We want a robotic lawn mower for family gardens up to 500 m²: it follows a boundary wire, cuts 160 mm wide and runs on 20 V. We'd supply it to a large garden-tool company that sells it under several labels and reopens the contract every year. So the brand colours must change without touching the running gear, and returns count against us. Blades and battery have to come out with ordinary hand tools. Plan for 20,000 a year.

It should stay within 560 × 390 × 240 mm and 7.5 kg. Cutting height goes from 25 to 45 mm in 5 mm steps, set by hand. It should drive at 0.3 m/s or better, handle a 25% slope, and mow for an hour per charge at an average of 36 W. It lives outdoors in sun and rain, so IPX4. People will pick it up one-handed, so whatever they hold must take 190 N, about three times the mower's weight. It must notice when it bumps into things. A push of no more than 30 N anywhere across the stop control must stop it, and the blades must stand still within 2 s of a stop or a lift. It has to pass EN 50636-2-107. It docks nose first on our existing charging station: the underside of the station's tongue sits 139 mm above the ground, with two contacts 46 mm apart, giving 21 V at 2 A.

We have our own moulding hall, toolroom and assembly line. Around us are the usual suppliers: castings, sheet metal, turned and milled parts, extrusions, rubber, wire and springs, pressings, thermoforming, circuit boards, motors and standard hardware. Show me what you'd build and where it's tight.

The designer's answer:

**What the garden asks for**

I allow 6.5 kg, or 64 N. A 25% slope pulls back with 15.5 N. With another 6 N for rolling in grass, each of two driven wheels must push about 11 N. One hour at 36 W needs 36 Wh. Five 18650 cells in series give 18 V and reach 21 V when full, which is what the station gives. With 2 Ah they would hold just 36 Wh and leave nothing for ageing, so they have 3 Ah: 18 × 3 = 54 Wh.

The remaining cases are a one-handed lift at 190 N, knocks from any side, and rain on a body full of electronics.

**Where the cutter goes**

Putting the cutter between the drive wheels would make the mower shorter. But two 98 mm gearmotors end to end leave only 46 mm between them, and about 85 mm at the full 390 mm width. The cutter's height unit is 124 mm across its flange. So the gearmotors lie across the rear, and the spindle stands 130 mm ahead of the axle.

Two casters, 180 mm apart and 285 mm ahead, carry the nose. A single middle caster would save parts but support the nose at one point only, so the mower would tip sideways sooner.

The blade circle ends about 150 mm behind the nose and 90 mm inside each flank.

**A floating hood over a sealed tub**

A front bumper with switches would miss knocks from the side and rear. Instead the whole hood floats on four rubber buffers, 15 mm across and 20 mm high. A magnet in it moves over a three-axis Hall sensor, which sees a shift in any direction. The wheel arches clear the tyres by 10 mm so that the hood can move.

The hood is two mouldings. The shell is 2.5 mm ASA, which keeps its colour in the sun. The skirt is 3 mm PP, which takes knocks and can be replaced by itself. It needs a UV-stabilised grade, as do the PP wheels and the PC lid. Thermoforming could make the outer skin, but not the inner bosses for buffers and screws. The shell, knob and wheel covers carry the brand colour; none belongs to the running gear. The stop bar stays red under every label.

Beneath is an ABS tub with an ASA cover, because the cover's console shows through the hood. A 4 mm silicone cord lies in a 3.1 mm groove, squeezed by 0.9 mm. It pushes back with about 1 N/mm over 1,220 mm, so each of twelve screws holds some 100 N. The tub needs mould slides at both sides and the rear. At 20,000 a year that beats assembling a box from pieces.

The handle is part of the tub's rear wall. For 190 N at mid-span, 190 × 103 / 4 gives 4.9 N m. In a trough about 12 × 28 mm with 2.6 mm walls that is roughly 9 MPa, well within ABS, which yields at about 40 MPa.

**Wheels and their drives**

The wheels are 190 mm over their lugs. The 11 N push needs 1.05 N m per wheel; the gearmotor gives 1.67 N m rated and 3.3 N m peak. With its 100:1 gear it turns at 41 rpm on 18 V, and the mower moves at π × 0.19 × 41 / 60 = 0.41 m/s. A 120:1 gear would pull harder, but fall to 0.28 m/s once the pack is down to 15 V.

The gearbox doesn't carry the wheel. A PBT-GF30 housing holds two 12 × 24 × 6 mm bearings 10 mm apart, and the tyre's middle lies 14.5 mm outside the outer one. With 24 N on each wheel, tripled for a bump, the outer bearing sees 72 × 24.5 / 10 = 176 N. A side force of 15 N in a turn adds 15 × 95 / 10 = 143 N. Together that is 319 N, light against a static rating of about 1.5 kN. Both seats are bored in one set-up so that they line up.

The shaft is turned from 17 mm hexagon bar, and the hexagon itself drives the PP wheel. The TPE tyre is moulded over sixteen keys on the rim.

**Blades that give way**

A fixed steel bar of 160 × 40 × 2 mm would store about 12 J at 3,100 rpm and send every stone strike into the shaft. Three swinging blades of about 2.5 g store about 0.5 J each and fold back. Each pulls on its pivot with 0.0025 kg × (325 rad/s)² × 0.063 m, about 17 N.

The blades are hardened 420 steel, on a PA6-GF30 disc with brass inserts. The motor drives the disc directly: 0.15 N m rated at 3,100 rpm is 49 W. A D-bored aluminium hub takes the torque, and a screw in the shaft's end holds the disc up through a steel plate. The disc turns so that drag tightens that screw.

**Setting the height**

The motor stands in a cup that slides in a fixed drum, keyed against turning. An acetal sleeve lifts it on a six-start thread with 24 mm lead, so 20 mm takes 300° of one knob. A single-start 4 mm thread would need five turns, and a dial couldn't show the height. Lifting 8 N takes 8 × 24 / 2π, about 0.03 N m, plus friction.

A spring leaf clicks every 75°, or 5 mm. A rubber bellows closes the moving gap. The shield rises with the cutter, and its side guards stay 4 mm below the blades at every height.

**Stopping it**

The stop bar spans the console and swings on two arms. Its two springs push back with about 4 N each at half stroke, so it trips at about 9 N in the middle. Ribs outside the bar's ends make an end press bring the other end down too.

One arm lifts a magnet off two independent Hall switches. A magnet near them means all is well, so a lost magnet or a broken lead stops the mower. Either switch drops a latch that cuts power to all three motor drivers.

Each caster stem drops 6 mm when the nose is lifted. Both hanging drop a second latch, for the cutter only. One caster alone hangs over every hollow, so the controller waits 0.3 s before it acts on that, unless the mower also tilts or its hood rises. A wait of 2 s would ride out more hollows, but with 1.5 s of braking the blades would turn for 3.5 s.

**Docking, battery and leads**

The port's step lies 139 mm above the ground, with sprung phosphor-bronze contacts 23 mm each side of centre. Their crests stand about 2 mm above the step and the tongue presses them down, so the step sets the height and the springs only make contact.

The pack goes in from below behind a foam-sealed hatch. Boards in the nose, on the tub and under the cover are joined to the main board by flat cables. The cutter's leads have a loop for its travel. The leads to cover and hood have loops that let each lift 200 mm for service.

**Building and opening it**

Switch, breather, wheel drives and casters go on the tub first. Then come the height unit with its motor, the boards and the cover. The knob, stop bar and lid follow, then the hood, wheels, shield and disc. The battery is last. Blades come off from below with a 2.5 mm hexagon key. The battery is behind six screws.

**Check against the brief**

- Size: met, about 503 × 351 × 214 mm, measured over the wheel covers.
- Mass: met on the 6.5 kg estimate; to be weighed.
- Cut and height: met, 160 mm, and 25 to 45 mm in five clicks. The leaf alone doesn't hold the cutter's weight, so friction in the thread must; to be tested with the blades running.
- Speed: met, 0.41 m/s at the pack's nominal 18 V, and about 0.41 × 15 / 18 = 0.34 m/s at 15 V, near the end of a charge.
- Slope: torque met, 1.67 / 1.05 = 1.6 times the need. Grip is to be tested, above all downhill on wet grass, where weight leaves the driven wheels. There is no holding brake. A stop shorts the wheel motors, and the slope turns each with only 15.5 × 0.095 / 2 / 100, about 0.007 N m, so the mower can creep but not run away. Whether it stands still on 25%, also when switched off, is to be tested; if it creeps, the drives need a holding brake.
- 500 m²: 0.16 × 0.41 × 3,600 is about 235 m² an hour before overlap. A charge lasts 54 / 36 = 1.5 hours at best, or some 350 m², so it takes two charges or more. To be tested.
- One hour at 36 W: met, 54 Wh against 36 Wh. The pack can lose a third of its charge to age and to the diode in the charging path, which stops it slightly short of full. The price is a dearer pack and at least 3 / 2 = 1.5 hours of charging at 2 A.
- Handle: about 9 MPa in the bar, which is fine; the rear wall where its cheeks join is to be tested. A hand can also grip the hood; whether its buffers and their ears take 190 N isn't shown and must be worked out.
- Stop force: about 9 N in the middle and an estimated 21 N at the left end, against 30 N. To be tested.
- Blades still in 2 s: an estimated 1.5 s after a stop or a full nose lift, and 0.3 + 1.5 = 1.8 s when one caster alone hangs on level ground; both to be tested. The 1.8 s leaves out the stem's fall and spares under 0.2 s, so the braking must first be calculated from the disc's inertia. With so short a wait the cutter pauses more often at hollows. Missed for a lift by the handle: it at first leaves both casters loaded, so only the tilt sensor can catch it, and that sensor must allow the 14° of a 25% slope. The handle needs a grip switch that drops the cutter's latch, and this lift needs its own test.
- Boundary wire (sensed by coils in the nose), bump sensing, IPX4 and EN 50636-2-107: to be tested. The shield is open at the front for the grass, so the foot probe there matters most.
- Docking: met on contact spacing, and on height as drawn. The contacts allow a nose only about 2 mm too low, so the tolerances of mower and station have to be added up. Charging at 21 V and 2 A is to be tested.
- Colours and hand tools: met. Six hatch screws make a battery change slow.
- Volume: not shown; press hours and assembly time for 20,000 a year are still to be reckoned.
- Heat: the cutter motor warms a closed tub, so in thick grass the controller slows the mower and, if need be, rests the cutter. How warm motor and pack get in summer sun, and what mowing time that costs, stays open until there is a heat balance and a test.

**Lifts by the handle**

The grip switch isn't in the model that follows. It holds up release, because it guards people. Still to be worked out are a lever that every one-handed hold presses, a sensor that rain can't reach, its lead through the tub's rear wall, and a circuit in which a broken lead stops the cutter too.

design.py (build123d, millimetres) builds the pieces and their assembly, and ends with product, the parts list, where each made piece names the folder of its shop programs. Its other words: bodies: what moves as one, the first standing still; joins: how the copies of a body hold; joints: a tree, each at 0 in the pose drawn; stops: copies that meet at the end of a range; couples: gears, screws, belts and cables; rolls: how it runs on the floor; springs: their two ends; cables: drawn only; order: each copy with the way it comes from, and how far; show: about six seconds of the product at work; along: threaded on before the wire is fixed; slings: cloth or cord fast to two bodies; bends: pressed aside as the other moves; yearly: how many are made in a year; spec: the ratings, loads, sizes and flows of such a product; drives: what moves each axis; tools: tool points with their payload. Part 1 of 3:

FILE: design.py
"""Robotic lawn mower, 160 mm cut, 20 V. The nose points to -y; the origin lies under the middle of the rear axle."""

import math
from functools import cache

from build123d import *


WALL, SHELL_WALL = 3, 2.5
DRAFT, LEAST_DRAFT = 1.0, 0.6  # degrees
LEAN = math.tan(math.radians(DRAFT))
SIDES = (1, -1)  # the mower's left and right

# Hood. Its style lines run from the tail over the top and down the nose: the control points of the left half,
# then the outer edge of the bumper ledge and the line's foot.
FOOT_Z = 20
CENTRE = [(0, 141, 20), (0, 137, 116), (0, 132, 190), (0, 79, 206), (0, 7, 203), (0, -50, 201), (0, -97, 198), (0, -134, 196), (0, -179, 193), (0, -239, 185), (0, -294, 172), (0, -347, 159), (0, -357, 129), (0, -360, 108), (0, -361, 102), (0, -366, 20)]
SPINE = [(78, 138, 20), (77, 134, 115), (77, 129, 187), (77, 77, 204), (77, 7, 201), (75, -51, 198), (73, -98, 195), (71, -134, 193), (68, -179, 190), (62, -239, 182), (55, -292, 168), (50, -343, 156), (50, -353, 128), (50, -356, 107), (50, -357, 101), (50, -362, 20)]
VALLEY = [(98, 136, 20), (97, 132, 114), (96, 126, 182), (96, 74, 202), (96, 5, 202), (97, -52, 195), (96, -99, 188), (93, -135, 185), (87, -181, 181), (78, -241, 170), (70, -285, 156), (62, -327, 144), (62, -336, 122), (62, -339, 105), (57, -356, 99), (57, -361, 20)]
LAMP_EDGE = [(105, 135, 20), (104, 131, 114), (103, 125, 180), (103, 73, 203), (103, 4, 205), (104, -53, 197), (103, -100, 187), (101, -136, 184), (96, -181, 180), (89, -241, 169), (83, -285, 155), (76, -327, 144), (76, -336, 120), (76, -340, 97), (72, -354, 90), (72, -359, 20)]
LAMP = [(122, 133, 20), (120, 129, 113), (119, 122, 176), (119, 72, 208), (119, 3, 212), (120, -55, 203), (119, -101, 186), (118, -137, 181), (115, -182, 176), (113, -241, 165), (110, -283, 153), (107, -322, 142), (108, -329, 118), (109, -333, 96), (111, -341, 90), (112, -347, 20)]
CREST = [(142, 130, 20), (140, 126, 111), (139, 118, 174), (139, 70, 210), (139, 2, 217), (140, -58, 208), (139, -105, 185), (137, -139, 177), (138, -183, 170), (139, -240, 158), (139, -278, 148), (138, -306, 139), (138, -313, 117), (139, -316, 98), (142, -323, 91), (144, -328, 20)]
SHOULDER = [(158, 126, 20), (155, 122, 109), (154, 112, 170), (155, 66, 206), (157, -1, 214), (158, -62, 206), (150, -107, 185), (143, -138, 176), (145, -182, 171), (146, -238, 159), (146, -276, 149), (146, -306, 139), (147, -314, 116), (148, -316, 98), (149, -317, 91), (151, -322, 20)]
CHEEK = [(166, 121, 20), (163, 117, 105), (161, 105, 164), (162, 61, 200), (163, -1, 210), (164, -59, 199), (159, -104, 173), (149, -138, 170), (151, -183, 165), (154, -231, 153), (157, -266, 141), (158, -289, 129), (160, -297, 111), (161, -299, 98), (162, -300, 90), (165, -303, 20)]
FLANK = [(170, 114, 20), (168, 111, 101), (166, 98, 157), (166, 56, 192), (166, -1, 203), (166, -57, 187), (165, -103, 156), (152, -138, 159), (155, -183, 154), (158, -224, 142), (161, -254, 132), (164, -268, 118), (166, -272, 105), (167, -273, 97), (168, -274, 90), (171, -275, 20)]
HEM = [(171, 100, 20), (171, 98, 24), (171, 86, 28), (171, 52, 30), (171, -1, 30), (171, -57, 30), (169, -103, 30), (164, -138, 30), (167, -183, 30), (168, -220, 30), (169, -245, 30), (170, -254, 29), (170, -257, 27), (170, -258, 25), (170, -259, 23), (171, -260, 20)]
RAILS = [CENTRE, SPINE, VALLEY, LAMP_EDGE, LAMP, CREST, SHOULDER, CHEEK, FLANK, HEM]
PANELS = [(1, 2), (2, 3), (3, 4, 5), (5, 6), (6, 7, 8), (8, 9)]  # rails of each panel; creases lie between panels

AXLE_Z = 95
ARCH_R, ARCH_X = 105, 125
ARCH_TAIL = (110, 64)  # y, z of the shell's rear lower edge
SEAM_SLOPE = 0.042  # the seam between shell and skirt falls from the axle's height toward the nose
NOTCH = [(69, 80), (45, 101)]  # x, z: the seam steps up over the comb
SILL_X, SILL_TOE_X = 168.5, 171  # at the seam and at the skirt's lower edge
SILL_Y = (-70, -268)
SILL_Z = (103, 91)  # outer edge of the sill's ledge, rear and front
WINDOW = [(53, 72, 14), (63, 24, 0), (50, -182, 34)]  # opening for the console
WINDOW_PLANE, WINDOW_LIP = Plane((0, 0, 200), (1, 0, 0), (0, -0.035, 1)), 11
SKIRT_SIDE = [(-92, 35, 3), (-264, 40, 6), (-291, 26, 20), (-312, 24, 4), (-313, 46, 5), (-400, 46)]  # y, z of the lower edge, with the corner guard
SKIRT_FRONT = [(140, 45, 0), (96, 49, 6), (83, 61, 6)]  # x, z of the lower edge across the nose
RECESS = [(-184, 120), (-184, 91), (-191, 47, 5), (-280, 51), (-280, 120)]  # y, z of the hollow in each flank
COMB_PITCH, COMB_TEETH, COMB_Z, COMB_DEPTH = 21, 8, 49, 15
TOWERS = [(137, -150, 153), (137, -255, 134), (84, -320, 116)]  # x, y, z where skirt and shell are screwed together
BUFFERS = [(135, -203), (70, 111)]  # the hood floats on four rubber buffers
BUFFER_D, BUFFER_H = 15, 20
BUMP_AT, BUMP_Z = (72, -40), 177  # magnet that tells the hood's shift, straight over its sensor

# Charging port
PORT_HALF, PORT_TOP_Y, PORT_LOW_Z, PORT_PROUD, PORT_WALL, PORT_EDGE_R = 43, -323, 126, 2, 2.2, 1.6
PORT_BACK_Y, PORT_MID_Z, PORT_LUG_Z = -292, 145, 152
PORT_SCREWS = [(9, -283), (-9, -283)]
CONTACT_X, CONTACT_W, CONTACT_T, CONTACT_RISE = 23, 10, 0.38, 17
CONTACT_BEND_R, CONTACT_CORNER_R, CONTACT_EYE_Z = 2, 2, 13
CONTACT_LINE = [(-29, 3.3), (-22, 6), (-5, 0), (0, 0), (0, CONTACT_RISE)]  # y, z of the underside: tip, crest, foot and back
PORT_FLOOR_Z = 135
PORT_STEP_Y, PORT_STEP_H, PORT_STEP_RAMP = -325, 4, 10  # the station's tongue rides on this step, over the contacts' tips and 2 mm under their crests

# Chassis
TUB = [(112, 92), (112, -302)]
TUB_R = 18
SUMP_Z, SUMP_Y, DECK_Z, RIM_Z = 46, -37, 99, 128
DECK_RIBS = [((x, -40), (x, -236)) for x in (66, 106)] + [((0, y), (106, y)) for y in (-196, -235)] + [((66, y), (106, y)) for y in (-78, -117, -156)] + [((28, -196), (28, -296))]
GASKET_D, GROOVE_W, GROOVE_DEPTH, RIM_W = 4, 4.9, 3.1, 6.6  # silicone of 40 Shore A, which pushes back with 1 N/mm
COVER_SCREWS = [(121.5, 60), (121.5, -55), (121.5, -135), (121.5, -240), (60, -311.5), (35, 101.5)]
LUG_H, EAR_GUSSET = 14.5, 5.5  # each cover screw has a boxed lug on the tub, and an ear between two gussets on the cover
NOSE_BEAM = [(-310.4, 20, 2.4), (-297, 14, 2.1)]  # y, depth, thickness: ribs under the cover, each side of the gasket, where the port leaves no room for a wall
GRIP_HALF, GRIP_Y, GRIP_W, GRIP_Z, GRIP_HEEL_Y = 51.5, 123.5, 13, (SUMP_Z, 74), 107  # the carrying handle, under the hood's tail
BAY, BAY_AT, BAY_H = (98, 72), (0, 36), 23  # battery pocket, open below
SCALLOP_W, SCALLOP_L = 26, 13  # room for a finger at each end of the pack
PACK, PACK_SOCKET, PACK_PLUG = (96, 70, 22.6), (14, 7, 6), (11, 4, 12)
PLUG_PITCH, PACK_LEAD_D = 3, 2.2
HATCH_SCREWS = [(57, 8), (-57, 8), (57, 64), (-57, 64), (0, -8), (0, 80)]
HATCH_GAP, FOAM_T, PAD_LAP = 2, 3, 4
LEAD_AT, LEAD_HOLE = (36, 58), 18  # the pack's socket stands in this hole; its plug comes down through it with the pack
SWITCH_AT, VENT_AT = (80, 62), (-80, 62)  # x, z in the rear wall, sheltered by the hood's tail and in reach from behind
PANEL_Y, PANEL_T = 89.6, 1.9  # their seats thin the wall; with its seal it is 2.7 thick
SWITCH_CUT, SWITCH_BEZEL = (19.8, 12.9), (23, 17)  # cut-out of the standard 19 x 13 rocker for panels of 2 to 3 mm
CHARGE_AT, SOCKET_HOLE, SOCKET_H, CHARGE_PLUG_H = (0, -245), 12, 10, 10  # the hood's charging lead plugs into the cover here
SEAL_T, SEAL_SQUEEZED = 1, 0.8  # flat seals under switch, breather and charge socket
SCREW_SEAL_DEPTH = 0.75  # seats of the O-rings of 1 mm cord round the motors' screws
CHARGE_LEAD_D, CHARGE_LEAD_X = 1.8, 1.8
LOW_ROOF_Z, HIGH_ROOF_Z = 141, 172
HIGH_ROOF = [(86, 84), (86, -182)]
ROOF_RIBS = [((0, y), (115, y), LOW_ROOF_Z) for y in (-200, -222)] + [((46, y), (90, y), HIGH_ROOF_Z) for y in (-150, -110, -70, 0)] + [((0, 62), (90, 62), HIGH_ROOF_Z)]

# Boards
BOARD_T = 1.6
MAIN, MAIN_AT, MAIN_Z = (160, 100), (0, -10), 122
MAIN_HOLES = [(x, y) for x in (-74, 0, 74) for y in (-43, 43)]
PLUGS = {"battery": (28, 42), "switch": (49, 42), "charge": (11, 42), "left drive": (73, 6), "right drive": (-73, -6), "cutter": (24, -42), "cutter Hall": (48, -43),
         "nose": (-16, -44), "right lift": (-32, -44), "stop": (-48, -44), "left lift": (73, -28), "keypad": (-12, 16), "bump": (54, -28)}  # on the main board
NOSE, NOSE_AT, NOSE_Z, NOSE_HOLES = (112, 24), (0, -283), 111, [(-26, 0), (26, 0)]
HALL, HALL_HOLES, HALL_EYE = (34, 20), [(-12, -2), (12, -2)], 7  # its sensors lie HALL_EYE off the middle
HALL_STAND = 3.5
KEYPAD, KEYPAD_AT, KEYPAD_Z = (60, 76), (0, -38), 194.4
KEYPAD_HOLES = [(x, y) for x in (-24, 24) for y in (-26, 26)]
KEYS = [(-16, 10), (16, 10), (-16, -10), (16, -10), (0, -26)]
KEY_D, LAMPS, LAMP_D = 14, [(0, 8), (0, -6)], 3

# Console
LID = [(54, 22, 0), (42, -167, 30)]
LID_Z, LID_LOW_Z, LID_LIP_Z, LID_BEVEL, LID_WALL = 202, 186, 191, 2.5, 2.6
POD = [(42, 22, 1), (36, -96, 24)]  # the raised keypad field
LID_WINDOW = [(POD[0][0] + 0.5, POD[0][1] + 10, 0), POD[1]]
POD_Z, FILM_T, FILM_INSET = 206, 0.2, 3.8
HINGE_Y, HINGE_Z, HINGE_X, LID_SWING = 14, 196, 33.5, 100
PIN_D, PIN_L, EAR_X = 3, 26, 56.3  # each hinge pin lies in the pod and in an ear outside the lid
CATCH_AT = (-30, -108)
FINGER_W, FINGER_H = 24, 8  # notch under the lid's nose
STOP = [(48, 57), (57, 24.5)]
STOP_LOW_Z, STOP_EDGE_Z, STOP_Z, STOP_BEVEL = 183.5, 205, 212, 6
STOP_HINGE_Y, STOP_HINGE_Z, STOP_SWING = -10, 187.5, 4.5  # the bar swings down 4 mm on two arms under the shell
STOP_ARM_X, STOP_ARM_T, STOP_FORK, STOP_PIN_L = 74, 3.4, 3.6, 12  # each arm is pinned in a fork of the cover
STOP_POST, STOP_FLANGE_Y = (71, 47), (26, 55)  # posts that guide its springs and end its rise
STOP_FOOT_X = 42  # ribs that take a blow on the bar down to the roof
STOP_TOE_X = 62  # ribs under the flange, beyond the bar's ends: pressed at one end, it bears on these and its other end comes down too
STOP_MAGNET_AT, STOP_TAIL_Z = (-STOP_ARM_X, -90), HIGH_ROOF_Z + 0.5  # one arm runs on past the hinge and lifts its magnet off the sensors
STOP_MAGNET_Z = STOP_TAIL_Z + 1.2
STOP_ARM_UNDERSIDE = [(STOP_HINGE_Y - 10, STOP_LOW_Z), (STOP_MAGNET_AT[1] + 15, STOP_TAIL_Z)]

# Drive wheels. A wheel's own z points outward from its inner face.
WHEEL_X, WHEEL_W = 138, 31
LUG_R, TYRE_R, RIM_R, CAP_R = 95, 89, 85.5, 73
LUGS, SPOKES = 16, 5
WEB_Z, HUB_Z = 16, 22
CAP_WINDOW, CAP_RING_Z = (27, 52), 24
SPOKE_W, SPOKE_END, SPOKE_Z, CAP_HUB_R, CAP_Z = 22, 68, 33.2, 22, 37.5
HOOK_W, HOOK_T, BARB = 9, 1.6, 0.6

# Wheel drives; a drive's own z points outward from its seat on the tub
SEAT_X, SEAT_D, FLANGE_T = 121, 51, 4
SEAT_SCREWS = [(y, z) for y in (-27, 27) for z in (-19, 19)]
GEAR_D, GEAR_L, DRIVE_MOTOR_L, GEAR_PCD, GEAR_HEX = 42, 46, 52, 35, 7
JOURNAL_D, BEARING_D, BEARING_W, BEARING_Z = 12, 24, 6, (5, 15)  # bearings 6901
BEARING_PRESS = 0.09  # both seats are bored in one set-up
SEAL_D, HOUSING_L = 15, 27  # shaft seal 15 x 24 x 5
SHAFT_HEX, SHAFT_START, SPIGOT_D, SPIGOT_L = 17, 2.4, 10, 3
HEX_END = WHEEL_X + HUB_Z - SEAT_X

# Casters
CASTER_AT, CASTER_R, CASTER_W, TRAIL = (90, -285), 37, 38, 18
CASTER_TURN = (0, 225)
STEM_D, STEM_BEND_R, STEM_TOP_Z, STEM_THREAD, CASTER_DROP = 8, 10, 127, 9, 6
STEM_PATH = [(-18, TRAIL, CASTER_R), (30, TRAIL, CASTER_R), (30, 0, 70), (0, 0, 82), (0, 0, STEM_TOP_Z)]
CASTER_HUB, BUSH_D, BUSH_BORE, BUSH_FLANGE, BUSH_TAB_T = 14, 14.2, 8.2, 2, 3.5
BUSH_L = STEM_TOP_Z - CASTER_DROP - DECK_Z
BUSH_TAB, BUSH_TURNS = 27, (157.5, 22.5)  # to the bush's screw, left and right
LIFT_MAGNET, TOWER_Z, TOWER_WALL = (12, 4.2, 3), 134, 2.2  # each stem ends in a closed tower of the tub
LIFT_Z, LIFT_OFF = STEM_TOP_Z - 0.5, 20  # the lift boards, behind the towers

# Cutter, drawn at 35 mm, the middle of its range
SPINDLE = (0, -130)
CUT_D, CUT_Z, CUT_TRAVEL = 160, 35, 10
BLADE_L, BLADE_W, BLADE_T, PIVOT_R, BLADE_BEVEL = 35, 18, 0.61, 55, 20
BLADE_TIP = round(math.sqrt((CUT_D / 2) ** 2 - (BLADE_W / 2) ** 2) - PIVOT_R, 1)
SHOULDER_D, SHOULDER_L, BLADE_EYE = 5.5, 1, 5.8
DISC_R, DISC_HUB_Z, HUB_HEX, HUB_H, HUB_PCD, PLATE_T = 65, 45, 24, 11.5, 16, 1.52
MOTOR_D, MOTOR_L, MOTOR_PCD, MOTOR_Z, SPINDLE_D = 45, 48, 36, 65, 8
CUP_R, CUP_Z, CUP_TOP_Z, COLLAR_Z, CUP_LEAD_Z, SHIELD_PCD = 34, 62, 155, 124, 119, 55
THREAD_R, LEAD, STARTS, THREAD_LUGS, LUG_Z = 37, 24, 6, 6, 140  # the lugs stand in opposite pairs, so the cup's two flats never leave it hanging on one side
CUP_WINDOW_W, CUP_WINDOWS = 16, [(78, 100), (110.5, 122.5)]  # air passes the motor through these; its plugs pass the upper one
KNOB_TURN = CUT_TRAVEL / LEAD * 360
DRUM_R, DRUM_Z, DRUM_TOP_Z, DRUM_SCREW_R = 38, 96, 134, 58
THROAT_R, SHIELD_R = 47.5, 86
GUARD_X, GUARD_HALF, GUARD_DROP = 88, 80, 4  # a guard at each side of the shield reaches below the blades at every height
BELLOWS_T, BELLOWS_SQUEEZED = 1.6, 1.3
BEAD_R, BEAD_D, BEAD_WEB = THROAT_R + 4, 1.8, 1  # the bellows' top ends in a round bead, which stays squeezed where the deck gives between the drum's screws
NECK_D, KNOB_HEX, KNOB_SEAT_Z = 20, 11, 188
NECK_SEAL_Z, NECK_BOSS_Z = HIGH_ROOF_Z + 0.4, HIGH_ROOF_Z + 3  # floor and top of the seat for the O-ring round the neck
DIAL_R, DIAL_Z, KNOB_Z, DETENT_R = 27, 182, 196, 22
LEAF_T, LEAF_W, LEAF_L, LEAF_Z = 0.61, 7, 31, 179
CLICKS = [90 + KNOB_TURN / 2 * k for k in range(-2, 3)]  # one each 5 mm

MAGNET_SEAT = 6.1  # for 6 x 3 magnets, glued
PILOT = {2.9: 2.3, 3.5: 2.8, 4.2: 3.4}  # cored holes for thread-forming screws


# ---------------------------------------------------------------- shapes that many pieces use


def both(half):
    """An outline from its left half."""
    return [*half, *((-p[0], *p[1:]) for p in reversed(half) if p[0])]


def pairs(spots):
    return [(side * x, y) for x, y in spots for side in SIDES]


def polar(radius, angle, about=(0, 0)):
    return (about[0] + radius * math.cos(math.radians(angle)), about[1] + radius * math.sin(math.radians(angle)))


def ring_of(radius, count, start=0, about=(0, 0)):
    return [polar(radius, start + 360 * k / count, about) for k in range(count)]


def outline(points, radius=0.0, grow=0.0):
    """A polygon with round corners, grown all round. A third number of a point is that corner's own radius."""
    corners = [Vector(p[0], p[1]) for p in points]
    turn = math.copysign(1, sum(a.cross(b).Z for a, b in zip(corners, corners[1:] + corners[:1])))
    ends = []
    for k, corner in enumerate(corners):
        come, go = (corner - corners[k - 1]).normalized(), (corners[(k + 1) % len(corners)] - corner).normalized()
        out = Vector(come.Y + go.Y, -come.X - go.X) * (turn / (1 + come.dot(go)))
        corner, r = corner + out * grow, points[k][2] if len(points[k]) > 2 else radius
        if not r:
            ends.append([corner])
            continue
        r = max(r + grow * turn * math.copysign(1, come.cross(go).Z), 0.3)
        half = math.acos(come.dot(go)) / 2
        ends.append([corner - come * r * math.tan(half), corner + (go - come).normalized() * r * (1 / math.cos(half) - 1), corner + go * r * math.tan(half)])
    edges = []
    for here, there in zip(ends, ends[1:] + ends[:1]):
        if len(here) == 3:
            edges.append(Edge.make_three_point_arc(*here))
        edges.append(Edge.make_line(here[-1], there[0]))
    return Wire(edges)


def rect(width, length, at=(0, 0)):
    return [(at[0] + i * width / 2, at[1] + j * length / 2) for i, j in ((1, 1), (-1, 1), (-1, -1), (1, -1))]


def stack(points, radius, levels, plane=Plane.XY):
    """A solid through one outline at several levels: (height, grown by)."""
    return Solid.make_loft([plane.offset(z) * outline(points, radius, grow) for z, grow in levels], ruled=True)


def drafted(points, radius, wide, narrow, grow=0.0, draft=DRAFT, plane=Plane.XY):
    """An outline drawn from the level where it is widest to the other, with draft."""
    return stack(points, radius, [(wide, grow), (narrow, grow - abs(narrow - wide) * math.tan(math.radians(draft)))], plane)


def prism(points, start, end, plane=Plane.XY, radius=0.0, grow=0.0):
    return Solid.extrude(plane.offset(start) * Face(outline(points, radius, grow)), plane.z_dir * (end - start))


def peg(at, d, wide, narrow, draft=DRAFT, plane=Plane.XY):
    """A boss or a cored hole: d across at one level, tapering to the other."""
    base = Plane(plane.from_local_coords((*at, wide)), plane.x_dir, plane.z_dir * math.copysign(1, narrow - wide))
    height = abs(narrow - wide)
    return Solid.make_cone(d / 2, d / 2 - height * math.tan(math.radians(draft)), height, base) if draft else Solid.make_cylinder(d / 2, height, base)


def hole(at, d, start, end, plane=Plane.XY):
    return peg(at, d, start, end, 0, plane)


def rib(a, b, root, tip, thick=1.6, draft=LEAST_DRAFT):
    """A drafted web from a to b."""
    along = Vector(*b) - Vector(*a)
    return drafted(rect(along.length, thick, (along.length / 2, 0)), 0, root, tip, draft=draft, plane=Plane((*a, 0), along, (0, 0, 1)))


def strip(line, thick, radius):
    """The outline of a bent strip, from the corners of one face; the metal lies to the left of that line."""
    corners = [Vector(p) for p in line]
    ways = [(b - a).normalized() for a, b in zip(corners, corners[1:])]
    near, far = [], []
    for corner, come, go in zip(corners, ways[:1] + ways, ways + ways[-1:]):
        turn = round(come.cross(go).Z, 6)
        other = corner + Vector(-come.Y - go.Y, come.X + go.X) * (thick / (1 + come.dot(go)))
        near.append((corner.X, corner.Y, bool(turn) * (radius + thick * (turn > 0))))
        far.append((other.X, other.Y, bool(turn) * (radius + thick * (turn < 0))))
    return near + far[::-1]


def section(points, radius=0.0):
    """Half a section (r, z), to revolve about z."""
    return Plane.XZ * Face(outline(points, radius))


def turned(points, at=(0, 0), radius=0.0):
    return Solid.revolve(section(points, radius), 360, Axis.Z).translate((*at, 0))


def tapped_hole(d, core, top, depth):
    """Drilled 3 deeper than its thread, with a point of 140 degrees."""
    floor = top - depth - 3
    return turned([(0, top), (d / 2, top), (d / 2, top - depth), (core / 2, top - depth), (core / 2, floor), (0, floor - 0.18 * core)])


def hexagon(across_flats, start=0):
    return ring_of(across_flats / math.sqrt(3), 6, start)


def moved(spots, by):
    return [(x + by[0], y + by[1]) for x, y in spots]


def around(shape, count, start=0):
    return [shape.rotate(Axis.Z, start + 360 * k / count) for k in range(count)]


def and_mirrored(*shapes):
    return [*shapes, *(shape.mirror(Plane.YZ) for shape in shapes)]


ALONG_X = Plane.YZ  # outlines in y, z
ALONG_Y = Plane.XZ  # outlines in x, z; its levels count toward the nose


# ---------------------------------------------------------------- the hood's skin


def rail_points(rail, count=34):
    curve = Edge.make_bspline(rail[:-2], [0] * 3 + list(range(len(rail) - 4)) + [len(rail) - 5] * 3, 3).geom_adaptor()
    return [Vector(curve.Value(curve.LastParameter() * k / (count - 1))) for k in range(count)] + [Vector(p) for p in rail[-2:]]


def inset_net(net, inset):
    """The net of points moved inward by inset, with mitres at its creases."""
    moved = []
    for i, rail in enumerate(net):
        moved.append([])
        for j, point in enumerate(rail):
            across = [(net[k][j] - point) * (k - i) for k in (i - 1, i + 1) if 0 <= k < len(net)]
            along = [(rail[k] - point) * (k - j) for k in (j - 1, j + 1) if 0 <= k < len(rail)]
            normals = [b.cross(a).normalized() for a in across for b in along]
            mean = sum(normals, Vector()).normalized()
            shift = mean * (inset * len(normals) / sum(mean.dot(n) for n in normals))
            moved[-1].append(point - Vector(shift.X * (i > 0), shift.Y, shift.Z * (0 < j < len(rail) - 1 and i < len(net) - 1)))
    return moved


@cache
def hull(inset):
    """The hood's smooth body, lofted between its style lines."""
    net = inset_net([rail_points(rail) for rail in RAILS], inset)
    left = [Wire([Edge.make_spline(p[:-2], parameters=list(range(len(p) - 2))), Edge.make_line(p[-3], p[-2]), Edge.make_line(p[-2], p[-1])]) for p in net]
    right = [wire.mirror(Plane.YZ) for wire in left]
    panels = [[right[1], left[0], left[1]], [right[-1], left[-1]], *([side[k] for k in panel] for side in (left, right) for panel in PANELS)]
    faces = [face for rails in panels for face in Shell.make_loft(rails, ruled=len(rails) == 2).faces()]
    feet = [edge for face in faces for edge in face.edges() if abs(edge.position_at(0.5).Z - FOOT_Z) < 1e-4]
    solid = Solid(Shell(faces + [Face(wire) for wire in Wire.combine(feet, 1e-4)]))
    return solid.fix()


def sill(inset):
    """The flat flank ahead of each wheel, and its ledge."""
    ends = []
    for y, z, tuck in zip(SILL_Y, SILL_Z, (0, 1.5)):
        x, toe = SILL_X - tuck - inset, SILL_TOE_X - tuck - inset
        ends.append(Wire.make_polygon([(toe, y, 31), (x, y, z - inset * 0.3), (x - 24, y, z + 36 - inset * 0.3), (x - 24, y, 31)]))
    return Solid.make_loft(ends, ruled=True)


def seam_z(y):
    return AXLE_Z + (y + ARCH_R) * SEAM_SLOPE


def under_shell(lift=0.0):
    """All that lies below the shell's lower edge: tail, wheel arches, seam and the notch over the comb."""
    crown = [polar(ARCH_R + lift, a, (0, AXLE_Z)) for a in (8, 90, 178)]
    tail_y, tail_z = ARCH_TAIL
    rest = [crown[2], (-ARCH_R - lift - 0.1, AXLE_Z + lift), (-450, seam_z(-450) + lift), (-450, -50), (230, -50), (230, tail_z + lift), (tail_y + lift, tail_z + lift), crown[0]]
    side = Wire([Edge.make_three_point_arc(*crown), *(Edge.make_line(a, b) for a, b in zip(rest, rest[1:]))])
    notch = prism(both([(NOTCH[0][0] + 8, NOTCH[0][1] - 7, 0), NOTCH[1]]), 332, 450, ALONG_Y, 10, lift)
    between_arches = prism(rect(2 * ARCH_X, 3 * ARCH_R), RIM_Z, 2 * RIM_Z)
    return Solid.extrude(ALONG_X.offset(-260) * Face(side), (520, 0, 0)) - between_arches + notch


@cache
def skin(inset):
    return hull(inset).fuse(*and_mirrored(sill(inset)))


@cache
def skirt_skin(inset):
    hollow = prism(RECESS, 140, 180, ALONG_X, grow=inset)
    return hull(inset).fuse(*and_mirrored(sill(inset) - hollow))


def under_skirt(lift=0.0):
    """All that lies below the skirt's lower edge."""
    side = prism([(-60, 0), (-60, SKIRT_SIDE[0][1]), (*SKIRT_SIDE[0][:2], 0), *SKIRT_SIDE[1:], (-400, 0)], -260, 260, ALONG_X, grow=lift)
    return side + prism(both([(SKIRT_FRONT[0][0], 10, 0), *SKIRT_FRONT]), 316, 399, ALONG_Y, grow=lift)


def behind_skirt(grow=0.0):
    """The wheel arches and all behind them, where the skirt ends."""
    y, z = SKIRT_SIDE[0][:2]
    return prism([(-ARCH_R - 0.5, 230), (-ARCH_R - 0.5, AXLE_Z), (-ARCH_R + 1.5, 62, 100), (y + 6, z - 15), (y + 6, -20), (200, -20), (200, 230)], -261, 261, ALONG_X, grow=grow)


def port_seat(grow):
    """What the port frame takes out of the nose, seen from above and from the front."""
    above = stack(both([(PORT_HALF - 0.4, PORT_TOP_Y), (PORT_HALF + 0.6, PORT_TOP_Y - 80)]), 5, [(110, grow), (180, grow + 0.8)])
    return above & stack(both([(PORT_HALF - 0.4, PORT_LOW_Z), (PORT_HALF + 0.6, PORT_LOW_Z + 80)]), 7, [(300, grow - 0.7), (420, grow + 0.8)], ALONG_Y)


def console_window(grow=0.0):
    return stack(both(WINDOW), 0, [(-16, grow - 0.9), (-3.2, grow), (6, grow + 9)], WINDOW_PLANE)


# ---------------------------------------------------------------- hood


@cache
def make_shell():
    lip = stack(both(WINDOW), 0, [(-WINDOW_LIP, 1.8), (6, 5.6)], WINDOW_PLANE)
    screws = [(side * x, y, z) for x, y, z in TOWERS for side in SIDES] + [(*at, PORT_LUG_Z) for at in PORT_SCREWS]
    mounts = [(*at, RIM_Z + BUFFER_H) for at in pairs(BUFFERS)]
    bosses = [peg((x, y), d + 2 * (230 - z) * LEAN * LEAST_DRAFT, 230, z, LEAST_DRAFT) for spots, d in ((screws, 7), (mounts, 10.5), ([(*BUMP_AT, BUMP_Z)], 9.5)) for x, y, z in spots]
    with BuildPart() as shell:
        add(skin(0))
        add(under_shell(), mode=Mode.SUBTRACT)
        add(skin(SHELL_WALL).cut(lip, *bosses), mode=Mode.SUBTRACT)
        add([console_window(), port_seat(0.3)], mode=Mode.SUBTRACT)
        cores = []  # for screws, M5 inserts and the magnet, each up to the wall
        for spots, r, straight in ((screws, PILOT[3.5] / 2, 5), (mounts, 3, 9.5), ([(*BUMP_AT, BUMP_Z)], MAGNET_SEAT / 2, 3)):
            for x, y, z in spots:
                roof = min(point.Z for point, _ in hull(SHELL_WALL).find_intersection_points(Axis((x, y, z), (0, 0, 1))) if point.Z > z) - r / 3
                cores.append(turned([(0, z - 1), (r, z - 1), (r, z + straight), (r - (roof - z - straight) * LEAN * LEAST_DRAFT, roof), (0, roof)], (x, y)))
        add(cores, mode=Mode.SUBTRACT)
    return shell.part


def skirt_tower(x, y, z, inset=0.0):
    """A hollow post on the skirt that reaches up to a boss of the shell."""
    return peg((x, y), 13.6 - 2 * inset, shelf_z(y) - 20 * bool(inset), z - inset, LEAST_DRAFT)


SHELF = rect(46, 18, (14, 0))


def shelf_plane(x, y):
    """Its x points from a post to the nearest wall."""
    return Plane((x, y, 0), (0.15, -1, 0) if y < -300 else (1, 0, 0), (0, 0, 1))


def shelf_z(y):
    return seam_z(y) - 4


def skirt_lugs():
    """The shelves that carry the posts, each on two webs."""
    lugs = []
    for x, y, z in TOWERS:
        place, low = shelf_plane(x, y), shelf_z(y)
        lugs.append(drafted(SHELF, 4, low, low + WALL, plane=place))
        lugs += [place.location * rib((0, v), (37, v), low + 1, low - 6, 1.8) for v in (-6.8, 6.8)]
    return and_mirrored(*lugs)


def comb():
    """The teeth under the nose and the groove that runs up from each."""
    # Inside the nose each tooth goes on upward as a rib
    teeth, grooves = [], []
    top = SKIRT_FRONT[-1][1]
    for k in range(COMB_TEETH):
        x = (k - (COMB_TEETH - 1) / 2) * COMB_PITCH
        low, high = (min(point.Y for point, _ in hull(0).find_intersection_points(Axis((x, 0, z), (0, -1, 0)))) for z in (top + 2, 82))
        side = prism([(low + 1, 110), (low + 1, top - 1), (low + 1.5, COMB_Z, 2), (low + COMB_DEPTH - 2, COMB_Z, 2), (low + COMB_DEPTH, top), (low + COMB_DEPTH + 1, 110)], x - 3, x + 3, ALONG_X)
        teeth.append(side & drafted(rect(3.8, 60, (x, low)), 0, 111, COMB_Z - 1, draft=LEAST_DRAFT))
        rise = Vector(0, high - low, 82 - top - 2).normalized()
        slope = Plane((x, low - 1.2, top + 2), (1, 0, 0), rise)
        grooves.append(stack(rect(2.4, 4), 0.8, [(0, 0), (50, 0.55)], slope))
    return teeth, grooves


@cache
def make_skirt():
    teeth, grooves = comb()
    towers = [(side * x, y, z) for x, y, z in TOWERS for side in SIDES]
    with BuildPart() as skirt:
        add(skirt_skin(0) & under_shell(-0.02))
        add([behind_skirt(), under_skirt().cut(*teeth)], mode=Mode.SUBTRACT)
        add(skirt_skin(WALL).cut(*skirt_lugs(), *teeth), mode=Mode.SUBTRACT)
        add([skirt_tower(*at) for at in towers])
        add([*grooves, *(skirt_tower(*at, 2.1) for at in towers)], mode=Mode.SUBTRACT)
        add([hole((x, y), 3.9, z - 4, z + 1) for x, y, z in towers], mode=Mode.SUBTRACT)
    return skirt.part


def port_mouth(grow=0.0):
    """The pocket that takes the station's nose, flaring to its mouth."""
    rows = [(PORT_BACK_Y + grow, 36.5, PORT_FLOOR_Z, 155), (-326, 37.1, PORT_FLOOR_Z - 0.6, 155.6), (-333, 38, PORT_FLOOR_Z - 0.8, 162), (-348, 38.5, PORT_FLOOR_Z - 1.1, 163), (-364, 41, 126, 164)]
    return Solid.make_loft([ALONG_Y.offset(-y) * outline([(w, low), (w, high), (-w, high), (-w, low)], 3, grow) for y, w, low, high in rows], ruled=True)


def port_step(half, at=0, inset=0.0):
    """A length of the step in the pocket's floor, or the hollow under it."""
    back, low, top = PORT_BACK_Y + 1 + 3 * bool(inset), PORT_FLOOR_Z - 1.6 - 2.5 * bool(inset), PORT_FLOOR_Z + PORT_STEP_H - inset
    front, toe = PORT_STEP_Y + inset / 4, PORT_STEP_Y + inset / 4 - PORT_STEP_RAMP * (top - low) / (PORT_STEP_H + 1.6)
    side = prism([(back, low), (back, top + 0.4), (front, top, 2), (toe, low)], at - half - 1, at + half + 1, ALONG_X)
    return side & drafted(rect(2 * (half - inset), 30, (at, top)), 0, -back - 1, 1 - toe, draft=LEAST_DRAFT, plane=ALONG_Y)


PORT_STEP_HALF = CONTACT_X - CONTACT_W / 2 - 1


@cache
def make_port_frame():
    back = -PORT_BACK_Y - PORT_WALL
    with BuildPart() as frame:
        add((hull(-PORT_PROUD) & port_seat(0)) - hull(2))
        fillet(frame.faces().sort_by(SortBy.AREA)[-1].edges(), PORT_EDGE_R)
        add(port_mouth(PORT_WALL) & hull(1))
        add(stack(rect(30, WALL, (0, PORT_LUG_Z - WALL / 2)), 0, [(back + 1, 0.09), (back - 12, -0.07)], ALONG_Y))
        add([peg((side * CONTACT_X, PORT_FLOOR_Z + CONTACT_EYE_Z), 6.5, back + 1, back - 9, plane=ALONG_Y) for side in SIDES])
        add(port_mouth(), mode=Mode.SUBTRACT)
        add([port_step(PORT_STEP_HALF), *and_mirrored(port_step(1.1, CONTACT_X + CONTACT_W / 2 + 2.1))])
        add(port_step(PORT_STEP_HALF, inset=PORT_WALL), mode=Mode.SUBTRACT)
        add([peg((side * CONTACT_X, PORT_FLOOR_Z + CONTACT_EYE_Z), PILOT[2.9] + 0.1, back + 3, back - 10, LEAST_DRAFT, ALONG_Y) for side in SIDES], mode=Mode.SUBTRACT)
        add(hole((0, PORT_MID_Z), 7, back + 3, back - 1, ALONG_Y), mode=Mode.SUBTRACT)  # the charging leads and their lugs pass here
        add([hole(at, 3.9, PORT_LUG_Z - 4, PORT_LUG_Z + 1) for at in PORT_SCREWS], mode=Mode.SUBTRACT)
    return frame.part


def make_contact():
    """A bowed spring of bronze strip, which the station's tongue presses down with 4 N; its back stands at y = 0."""
    with BuildPart() as contact:
        add(prism(strip(CONTACT_LINE, CONTACT_T, CONTACT_BEND_R), -CONTACT_W / 2, CONTACT_W / 2, ALONG_X))
        corners = contact.edges().filter_by(lambda edge: abs(edge.length - CONTACT_T) < 1e-3)
        fillet(corners, CONTACT_CORNER_R)
        add(hole((0, CONTACT_EYE_Z), 3.2, -1, 1, ALONG_Y), mode=Mode.SUBTRACT)
    return contact.part


# ---------------------------------------------------------------- chassis

LIFT_PLACES = [Location((side * CASTER_AT[0], CASTER_AT[1] + LIFT_OFF, LIFT_Z), (0, 0, 180)) for side in SIDES]
HALL_Z = HIGH_ROOF_Z - WALL - HALL_STAND - BOARD_T
STOP_PLACE = Location((STOP_MAGNET_AT[0] + HALL_EYE, STOP_MAGNET_AT[1], HALL_Z), (0, 0, 90))
BUMP_PLACE = Location((BUMP_AT[0] - HALL_EYE, BUMP_AT[1], HALL_Z), (0, 0, -90))
ROOF_HALL_PLACES = [STOP_PLACE, BUMP_PLACE]
BUSH_SCREWS = [polar(BUSH_TAB, turn, at) for at, turn in zip(pairs([CASTER_AT]), BUSH_TURNS)]


def hall_screws(places):
    return [tuple((place * Location(at)).position)[:2] for place in places for at in HALL_HOLES]


def tub_body(inset):
    """The tub's outside, or the room in it: a tray over cutter and casters, and a sump behind."""
    body = drafted(both(TUB), TUB_R, RIM_Z + bool(inset), SUMP_Z + inset, -inset)
    return body - prism([(SUMP_Y + 2, SUMP_Z - 5), (SUMP_Y, DECK_Z, 6), (-320, DECK_Z), (-320, SUMP_Z - 5)], -130, 130, ALONG_X, grow=inset)


def bay_outline(grow):
    """The battery's pocket with its two scallops."""
    x, y, finger = BAY[0] / 2 + grow, BAY[1] / 2 + grow, SCALLOP_W / 2 + grow
    return both([(x, -y, 4 + grow), (x, -finger, 2), (x + SCALLOP_L, -finger, 5 + grow), (x + SCALLOP_L, finger, 5 + grow), (x, finger, 2), (x, y, 4 + grow)])


def battery_bay(grow):
    return drafted(bay_outline(grow), 0, SUMP_Z + (1 if grow else -1), SUMP_Z + BAY_H + grow, plane=Plane((*BAY_AT, 0)))


def outward(x, y):
    """A plane at a point outside the tub, its x pointing away from the nearest wall."""
    (side, rear), (_, front) = TUB
    return Plane((x, y, 0), (0, y, 0) if y > rear or y < front else (x, 0, 0), (0, 0, 1)), max(y - rear, front - y, abs(x) - side)


def cover_lug(x, y):
    """A cover screw's boss, tied to the tub's wall by a box that is cored from below."""
    place, reach = outward(x, y)
    box = drafted([(4, 3.3, 3.5), (-reach - 1, 7.5), (-reach - 1, -7.5), (4, -3.3, 3.5)], 0, RIM_Z, RIM_Z - LUG_H, plane=place)
    core = drafted([(-3.6, 3.2), (-reach - 2, 5.5), (-reach - 2, -5.5), (-3.6, -3.2)], 1, RIM_Z - LUG_H - 1, RIM_Z - GROOVE_DEPTH - WALL + 0.5, plane=place)
    return box - core


def grip_bar(inset):
    """The handle's bar, a trough that is cored from above."""
    low, top = GRIP_Z
    return stack(rect(2 * GRIP_HALF + 11, GRIP_W, (0, GRIP_Y)), 4.5, [(top + bool(inset), -inset), (low + 3 + inset * 0.4, -0.45 - inset), (low + inset, -3.3 - inset * 0.4)])


GRIP_SLOPE = [(GRIP_HEEL_Y, RIM_Z), (GRIP_Y - GRIP_W / 2 - 0.5, GRIP_Z[1])]  # upper edge of the handle's cheeks


def grip_cheek():
    near, far, low = TUB[0][1] - WALL, GRIP_Y - GRIP_W / 2 + 1.5, GRIP_Z[0] + 5
    side = prism([(near, RIM_Z), *GRIP_SLOPE, (far, GRIP_Z[1]), (far, low), (near, low)], GRIP_HALF - 3, GRIP_HALF + 3, ALONG_X)
    return side & rib((GRIP_HALF, near - 2), (GRIP_HALF, far + 2), RIM_Z + 1, low - 1, 3.6)


def panel_seats(reach=3):
    """Flat seats and holes in the rear wall, for the main switch and the breather."""
    grow, inside = reach * LEAN, PANEL_T + 1 - PANEL_Y
    switch = drafted(rect(*SWITCH_BEZEL, SWITCH_AT), 1, -PANEL_Y - reach, -PANEL_Y, 1 + grow, plane=ALONG_Y) + prism(rect(*SWITCH_CUT, SWITCH_AT), -PANEL_Y - 1, inside, ALONG_Y)
    vent = peg(VENT_AT, 19 + 2 * grow, -PANEL_Y - reach, -PANEL_Y, plane=ALONG_Y) + hole(VENT_AT, SOCKET_HOLE, -PANEL_Y - 1, inside, ALONG_Y)
    return [switch, vent]


def board_posts():
    """x, y, foot and top of each post that carries a board."""
    floor = lambda x, y: DECK_Z if y < SUMP_Y else SUMP_Z + BAY_H * (abs(x) < BAY[0] / 2)
    boards = ((moved(MAIN_HOLES, MAIN_AT), MAIN_Z), (moved(NOSE_HOLES, NOSE_AT), NOSE_Z), (hall_screws(LIFT_PLACES), LIFT_Z))
    return [(x, y, floor(x, y), z) for spots, z in boards for x, y in spots]


@cache
def make_tub():
    floor, deck = SUMP_Z + WALL, DECK_Z + WALL
    seat = Plane((0, 0, AXLE_Z), (0, 1, 0), (1, 0, 0))
    wall_x = TUB[0][0] - 2
    drum_screws = ring_of(DRUM_SCREW_R, 4, 45, SPINDLE)
    with BuildPart() as tub:
        add(tub_body(0))
        add(drafted(both(TUB), TUB_R, RIM_Z, RIM_Z - GROOVE_DEPTH - WALL, RIM_W))
        add([cover_lug(*at) for at in pairs(COVER_SCREWS)])
        add([grip_bar(0), *and_mirrored(grip_cheek())])
        add([grip_bar(2.6), *(hole(at, 4, GRIP_Z[0] - 1, GRIP_Z[0] + 4) for at in pairs([(GRIP_HALF - 2, GRIP_Y)]))], mode=Mode.SUBTRACT)  # with two drains
        for x, y in pairs(BUFFERS):  # ears for the hood's buffers, on two webs each
            ear, reach = outward(x, y)
            add(drafted([(9, 10, 6), (-reach - 1, 10), (-reach - 1, -10), (9, -10, 6)], 0, RIM_Z, RIM_Z - 3, plane=ear))
            add([ear.location * rib((-reach - 1.5, v), (2, v), RIM_Z - 1, RIM_Z - 16, 2) for v in (-8, 8)])
        # seats for the wheel drives
        add(and_mirrored(peg((0, 0), SEAT_D + 0.4, wall_x, SEAT_X, plane=seat), *(peg(at, 8.5, wall_x, SEAT_X, plane=seat) for at in SEAT_SCREWS)))
        add([peg(at, 7.5, DECK_Z + 1, DECK_Z - 11) for at in drum_screws])
        add([rib((x, SUMP_Y + 4), (x, -16), SUMP_Z + 1, SUMP_Z - 6, 2) for x in range(-90, 91, 20)])  # guard ribs behind the cutter
        add(and_mirrored(*(rib(a, b, DECK_Z + 1, DECK_Z - 9, 2.1) for a, b in DECK_RIBS)))
        add(tub_body(WALL), mode=Mode.SUBTRACT)
        add(stack(both(TUB), TUB_R, [(RIM_Z - GROOVE_DEPTH, GROOVE_W), (RIM_Z + 1, GROOVE_W + 0.1)]) - stack(both(TUB), TUB_R, [(RIM_Z - GROOVE_DEPTH - 1, 0.1), (RIM_Z + 2, -0.1)]), mode=Mode.SUBTRACT)
        # inside
        add([battery_bay(WALL), *(peg(at, 7.5, floor - 1, SUMP_Z + 12) for at in HATCH_SCREWS)])
        add([peg(at, BUSH_D + 0.2 + 2 * TOWER_WALL, deck - 1, TOWER_Z + TOWER_WALL, LEAST_DRAFT) for at in pairs([CASTER_AT])] + [peg(at, 7.5, deck - 1, DECK_Z + 12.5) for at in BUSH_SCREWS])
        add([peg((x, y), 6.5 + (top - foot) * LEAN * 1.5, foot + 1, top, 0.75) for x, y, foot, top in board_posts()])
        webs = [((65, SPINDLE[1]), (111, SPINDLE[1])), ((30, -188), (30, -250)), ((52, -170), (CASTER_AT[0], -250)), ((CASTER_AT[0], -249), (CASTER_AT[0], CASTER_AT[1] + 8)), ((0, -250), (111, -250)), ((58, -100), (111, -75))]
        add(and_mirrored(*(rib(a, b, deck - 1, deck + 7, 1.8) & tub_body(1.2) for a, b in webs)))
        # openings
        add([battery_bay(0), hole(SPINDLE, 2 * THROAT_R, DECK_Z - 1, deck + 1), hole(LEAD_AT, LEAD_HOLE, SUMP_Z + BAY_H - 1, SUMP_Z + BAY_H + 4)], mode=Mode.SUBTRACT)
        add(panel_seats(), mode=Mode.SUBTRACT)
        add(and_mirrored(peg((0, 0), GEAR_D + 1, SEAT_X + 1, wall_x - 3, plane=seat), *(hole(at, PILOT[4.2], SEAT_X + 1, SEAT_X - 10, seat) for at in SEAT_SCREWS)), mode=Mode.SUBTRACT)
        add([peg(at, BUSH_D + 0.22, DECK_Z - 1, TOWER_Z, LEAST_DRAFT) for at in pairs([CASTER_AT])] + [hole(at, PILOT[3.5], DECK_Z - 1, DECK_Z + 10.3) for at in BUSH_SCREWS], mode=Mode.SUBTRACT)
        add([hole(at, 5.5, RIM_Z - 4, RIM_Z + 1) for at in pairs(BUFFERS)], mode=Mode.SUBTRACT)
        add([hole(at, PILOT[3.5], RIM_Z + 1, RIM_Z - 12) for at in pairs(COVER_SCREWS)], mode=Mode.SUBTRACT)
        add([hole(at, PILOT[3.5], deck + 1, DECK_Z - 8.5) for at in drum_screws], mode=Mode.SUBTRACT)
        add([hole(at, PILOT[3.5], SUMP_Z - 1, SUMP_Z + 9.8) for at in HATCH_SCREWS], mode=Mode.SUBTRACT)
        add([hole((x, y), PILOT[2.9], top + 1, top - 9.5) for x, y, foot, top in board_posts()], mode=Mode.SUBTRACT)
        add([peg((x, y), 3.2 + (top - foot) * LEAN * 1.5, foot - 1, top - 12, 0.75) for x, y, foot, top in board_posts() if top - foot > 15], mode=Mode.SUBTRACT)
    return tub.part


def make_gasket():
    path = outline(both(TUB), TUB_R, GROOVE_W / 2)
    with BuildPart() as gasket:
        with BuildSketch(Plane(path @ 0, z_dir=path % 0)):
            Circle(GASKET_D / 2)
        sweep(path=path)
    return gasket.part


def cover_body(inset):
    """The cover's three storeys: over the tub, over board and height unit, and the keypad's pod."""
    (x, rear), (_, front) = TUB
    low = both([(x, rear, TUB_R), (x, front, TUB_R), (50, front, 8), (48, -272, 8)])
    slant = inset * 0.4
    return stack(low, 0, [(RIM_Z + (-1 if inset else 1), -inset), (LOW_ROOF_Z - 3 - slant, -inset - 0.3), (LOW_ROOF_Z - inset, -3.3 - slant)]).fuse(
        stack(both(HIGH_ROOF), 26, [(LOW_ROOF_Z - 5, -inset), (HIGH_ROOF_Z - 3 - slant, -inset - 1), (HIGH_ROOF_Z - inset, -4 - slant)]),
        stack(both(POD), 0, [(HIGH_ROOF_Z - 5, 0.5 - inset), (POD_Z - 1.5 - slant * 3, -inset), (POD_Z - inset, -1.5 - inset * 0.8)]),
    )


DETENT_AT = (SPINDLE[0] + LEAF_L, SPINDLE[1] + DETENT_R)
LID_REST_Z = HINGE_Z - (LID[0][1] - HINGE_Y) * math.sin(math.radians(LID_SWING)) + (LID_Z - HINGE_Z) * math.cos(math.radians(LID_SWING))


def cover_ear(x, y):
    """A cover screw's ear and the gussets that tie it to the wall."""
    place, reach = outward(x, y)
    top, root = RIM_Z + WALL, RIM_W - reach - 1
    ear = prism([(4.6, 7, 4), (root, 13), (root, -13), (4.6, -7, 4)], RIM_Z, top, place)
    side = prism([(-reach - 1.5, top - 1), (3, top - 1), (3, top + 0.6), (-reach - 1.5, top + 6.6)], -9, 9, ALONG_Y)
    return [ear, *(place.location * (side & rib((-reach - 3, v), (5, v), top - 2, top + 8, 2.1)) for v in (-EAR_GUSSET, EAR_GUSSET))]

def hinge_ear(x, y, z):
    """It stands on the cover's roof and takes a hinge pin at y, z."""
    side = prism([(y - 7, HIGH_ROOF_Z - 2), (y + 7, HIGH_ROOF_Z - 2), (y + 3.8, z + 3.6, 3.6), (y - 3.8, z + 3.6, 3.6)], x - 3, x + 3, ALONG_X)
    return side & rib((x, y - 9), (x, y + 9), HIGH_ROOF_Z - 1, z + 5, 3.6)


STOP_PIN_X = STOP_ARM_X - STOP_PIN_L / 2


@cache
def make_cover():
    roof, beam = HIGH_ROOF_Z, COVER_SCREWS[4][0] - 9
    keypad_screws = moved(KEYPAD_HOLES, KEYPAD_AT)
    with BuildPart() as cover:
        add([prism(both(TUB), RIM_Z, RIM_Z + WALL, radius=TUB_R, grow=RIM_W), prism(rect(2 * beam + 4, 6, (0, NOSE_BEAM[0][0] + 1.5)), RIM_Z, RIM_Z + WALL)])
        add(cover_body(0))
        add([part for at in pairs(COVER_SCREWS) for part in cover_ear(*at)])
        # the knob's well, which the lid rests on, and the ledges that stop it when open
        well = drafted(both(LID), 0, roof - 1, LID_LOW_Z, 0.2) - drafted(both(LID), 0, LID_LOW_Z + 1, roof - 2, -1.8)
        notch = drafted(rect(FINGER_W, 12, (0, LID[1][1])), 0, LID_LOW_Z + 1, LID_LOW_Z - FINGER_H, draft=10)
        add((well & prism(rect(120, 80, (0, -140)), roof - 2, LID_Z)) - notch)
        add(and_mirrored(rib((POD[0][0] - 1, 19), (LID[0][0] - 2, 19), roof - 1, LID_REST_Z, 3)))
        add(and_mirrored(hinge_ear(EAR_X, HINGE_Y, HINGE_Z), *(hinge_ear(STOP_ARM_X + side * STOP_FORK, STOP_HINGE_Y, STOP_HINGE_Z) for side in SIDES)))
        add([peg(at, 7.3, roof - 1, STOP_LOW_Z + WALL, LEAST_DRAFT) for at in pairs([STOP_POST])])
        add([peg(CATCH_AT, 10, roof - 1, LID_LOW_Z), peg(DETENT_AT, 7, roof - 1, LEAF_Z), rib(DETENT_AT, (DETENT_AT[0] - 8, DETENT_AT[1]), roof - 1, LEAF_Z, 3)])
        add([hole((DETENT_AT[0] - 6, DETENT_AT[1]), 2, LEAF_Z - 1, LEAF_Z + 1.5), rib(polar(DIAL_R + 1.5, -90, SPINDLE), polar(DIAL_R + 5, -90, SPINDLE), roof - 1, DIAL_Z + WALL)])  # leaf's peg, dial's pointer
        add(cover_body(WALL).cut(*and_mirrored(*(rib(a, b, z - 1, z - 9, 2.1) for a, b, z in ROOF_RIBS))), mode=Mode.SUBTRACT)
        add([rib((-beam, y), (beam, y), RIM_Z + 1, RIM_Z - depth, thick) for y, depth, thick in NOSE_BEAM])
        add(peg(SPINDLE, NECK_D + 7.6, roof - 1, NECK_BOSS_Z))
        add([peg(at, 6.6, POD_Z - 1, KEYPAD_Z + BOARD_T) for at in keypad_screws])
        add([peg(at, 6.6, root, tip) for at in hall_screws(ROOF_HALL_PLACES) for root, tip in ((roof - 1.5, HALL_Z + BOARD_T), (roof - 0.5, roof + 3.5))])
        add(and_mirrored(rib((HINGE_X - 2.5, HINGE_Y), (POD[0][0] - 2, HINGE_Y), POD_Z - 2.2, HINGE_Z - 3.2, 6.4)))
        add([hole(SPINDLE, NECK_D + 0.3, roof - WALL - 1, NECK_BOSS_Z), hole(SPINDLE, NECK_D + 3.3, NECK_SEAL_Z, NECK_BOSS_Z + 1)], mode=Mode.SUBTRACT)
        add(prism(both(POD), POD_Z - FILM_T, POD_Z + 1, grow=0.3 - FILM_INSET), mode=Mode.SUBTRACT)
        add([hole(at, d, POD_Z - 4, POD_Z + 1) for spots, d in ((KEYS, KEY_D), (LAMPS, LAMP_D)) for at in moved(spots, KEYPAD_AT)], mode=Mode.SUBTRACT)
        add([hole(at, PILOT[2.9], KEYPAD_Z, KEYPAD_Z + 9.9) for at in keypad_screws], mode=Mode.SUBTRACT)
        add([hole(at, PILOT[2.9], HALL_Z, HALL_Z + 10.1) for at in hall_screws(ROOF_HALL_PLACES)], mode=Mode.SUBTRACT)
        add([hole(at, PILOT[3.5], STOP_LOW_Z + 4, roof) for at in pairs([STOP_POST])], mode=Mode.SUBTRACT)
        add([hole(CATCH_AT, MAGNET_SEAT, LID_LOW_Z + 1, LID_LOW_Z - 3), peg(CATCH_AT, 5, LID_LOW_Z, roof), hole(DETENT_AT, PILOT[2.9], LEAF_Z + 1, roof - 0.3)], mode=Mode.SUBTRACT)
        add([hole(CHARGE_AT, SOCKET_HOLE, LOW_ROOF_Z - 4, LOW_ROOF_Z + 1), *(hole(at, 3.9, RIM_Z - 1, RIM_Z + 4) for at in pairs(COVER_SCREWS))], mode=Mode.SUBTRACT)
        add(and_mirrored(hole((HINGE_Y, HINGE_Z), PIN_D, HINGE_X, EAR_X + 5, ALONG_X), hole((STOP_HINGE_Y, STOP_HINGE_Z), PIN_D, STOP_PIN_X, STOP_PIN_X + STOP_PIN_L, ALONG_X)), mode=Mode.SUBTRACT)
    return cover.part


def make_keypad_film():
    with BuildPart() as film:
        add(prism(both(POD), 0, FILM_T, grow=-FILM_INSET))
    return film.part


def lid_body(inset):
    grow = -inset
    return stack(both([(LID[0][0] + 1.3, LID[0][1] + 20, 0), LID[1]]), 0, [(LID_LOW_Z - bool(inset), grow), (LID_Z - LID_BEVEL - inset * 0.4, grow - 0.3), (LID_Z - inset, -0.3 - LID_BEVEL - inset * 0.4)])


def behind_lid(lift=0.0):
    """The lid's tail is rounded about the hinge."""
    rear, r = LID[0][1], LID[0][1] - HINGE_Y
    return prism([(HINGE_Y - 12, LID_LOW_Z - 5), (HINGE_Y - 12, LID_LOW_Z), (HINGE_Y - 4, HINGE_Z - r), (rear - 0.1, HINGE_Z - r, r - 0.1), (rear + 0.1, LID_Z + 5), (rear + 40, LID_Z + 5), (rear + 40, LID_LOW_Z - 5)], -90, 90, ALONG_X, grow=lift)


@cache
def make_lid():
    with BuildPart() as lid:
        add(lid_body(0))
        add(lid_body(LID_WALL), mode=Mode.SUBTRACT)
        add([drafted(both(LID_WINDOW), 0, LID_Z - 1, LID_LIP_Z, 3.1), peg(CATCH_AT, 9.8, LID_Z - 1, LID_LOW_Z + 0.2)])
        add([behind_lid(), drafted(both(LID_WINDOW), 0, LID_Z + 1, LID_LIP_Z - 1, 1.1)], mode=Mode.SUBTRACT)
        add([hole(CATCH_AT, MAGNET_SEAT, LID_LOW_Z - 1, LID_LOW_Z + 3.2), peg(CATCH_AT, 5.2, LID_LOW_Z, LID_Z - 2), hole((HINGE_Y, HINGE_Z), PIN_D + 0.35, -70, 70, ALONG_X)], mode=Mode.SUBTRACT)
    return lid.part


def stop_body(inset):
    return stack(both(STOP), 5, [(STOP_LOW_Z - bool(inset), -inset), (STOP_EDGE_Z - inset * 0.4, -0.4 - inset), (STOP_Z - inset, -0.4 - STOP_BEVEL - inset * 0.4)])


def stop_arm(x, tail):
    """An arm from the bar's flange to its hinge; tail: the corners of its front end."""
    root, top = STOP_POST[1] - 8, STOP_HINGE_Z + 4
    side = prism([(root, STOP_LOW_Z), (root, STOP_LOW_Z + WALL + 1), (root - 14, top), *tail], x - 3, x + 3, ALONG_X)
    return side & rib((x, STOP_MAGNET_AT[1] - 2), (x, root + 2), STOP_TAIL_Z - 1, top + 1, STOP_ARM_T)


@cache
def make_stop_bar():
    (front, rear), top, end = STOP_FLANGE_Y, STOP_HINGE_Z + 4, STOP_MAGNET_AT[1]
    in_walls = stack(both(STOP), 5, [(HIGH_ROOF_Z, -0.6), (STOP_EDGE_Z - 0.4, -1.2), (STOP_Z - 1, -0.8 - STOP_BEVEL)])
    roof = prism(rect(200, 200), HIGH_ROOF_Z - 20, HIGH_ROOF_Z).rotate(Axis((0, STOP_HINGE_Y, STOP_HINGE_Z), (1, 0, 0)), STOP_SWING)  # as the pressed bar meets it
    foot = (rib((STOP_FOOT_X, front - 0.2), (STOP_FOOT_X, rear + 0.7), STOP_Z, HIGH_ROOF_Z + 1, 1.8) & in_walls) - roof
    toe = rib((STOP_TOE_X, front + 1), (STOP_TOE_X, rear - 1), STOP_LOW_Z + 1, HIGH_ROOF_Z + 1, 1.8) - roof
    with BuildPart() as bar:
        add([stop_body(0), prism(rect(2 * STOP_POST[0] + 16, rear - front, (0, (front + rear) / 2)), STOP_LOW_Z, STOP_LOW_Z + WALL, radius=3)])
        add(stop_body(2.2), mode=Mode.SUBTRACT)
        add(and_mirrored(foot, toe))
        add(stop_arm(STOP_ARM_X, [(STOP_HINGE_Y - 4.5, top, 3.5), (STOP_HINGE_Y - 4.5, STOP_LOW_Z)]))
        add(stop_arm(-STOP_ARM_X, [(STOP_HINGE_Y - 6, top), (end, STOP_TAIL_Z + 5), (end, STOP_TAIL_Z), *STOP_ARM_UNDERSIDE[::-1]]))
        add(peg(STOP_MAGNET_AT, 10, STOP_TAIL_Z, STOP_TAIL_Z + 6.5))
        add([hole(STOP_MAGNET_AT, MAGNET_SEAT, STOP_MAGNET_Z, STOP_MAGNET_Z + 3), peg(STOP_MAGNET_AT, MAGNET_SEAT + 0.7, STOP_TAIL_Z + 8, STOP_MAGNET_Z + 3, 3)], mode=Mode.SUBTRACT)
        add([hole(at, 8.4, STOP_LOW_Z - 1, STOP_LOW_Z + 4) for at in pairs([STOP_POST])], mode=Mode.SUBTRACT)
        add(and_mirrored(hole((STOP_HINGE_Y, STOP_HINGE_Z), PIN_D + 0.35, STOP_ARM_X - 3, STOP_ARM_X + 3, ALONG_X)), mode=Mode.SUBTRACT)
    return bar.part


SPRING_D, SPRING_WIRE, SPRING_COILS, SPRING_L, SPRING_FREE = 11.5, 0.8, 4, STOP_LOW_Z - HIGH_ROOF_Z, 14.5
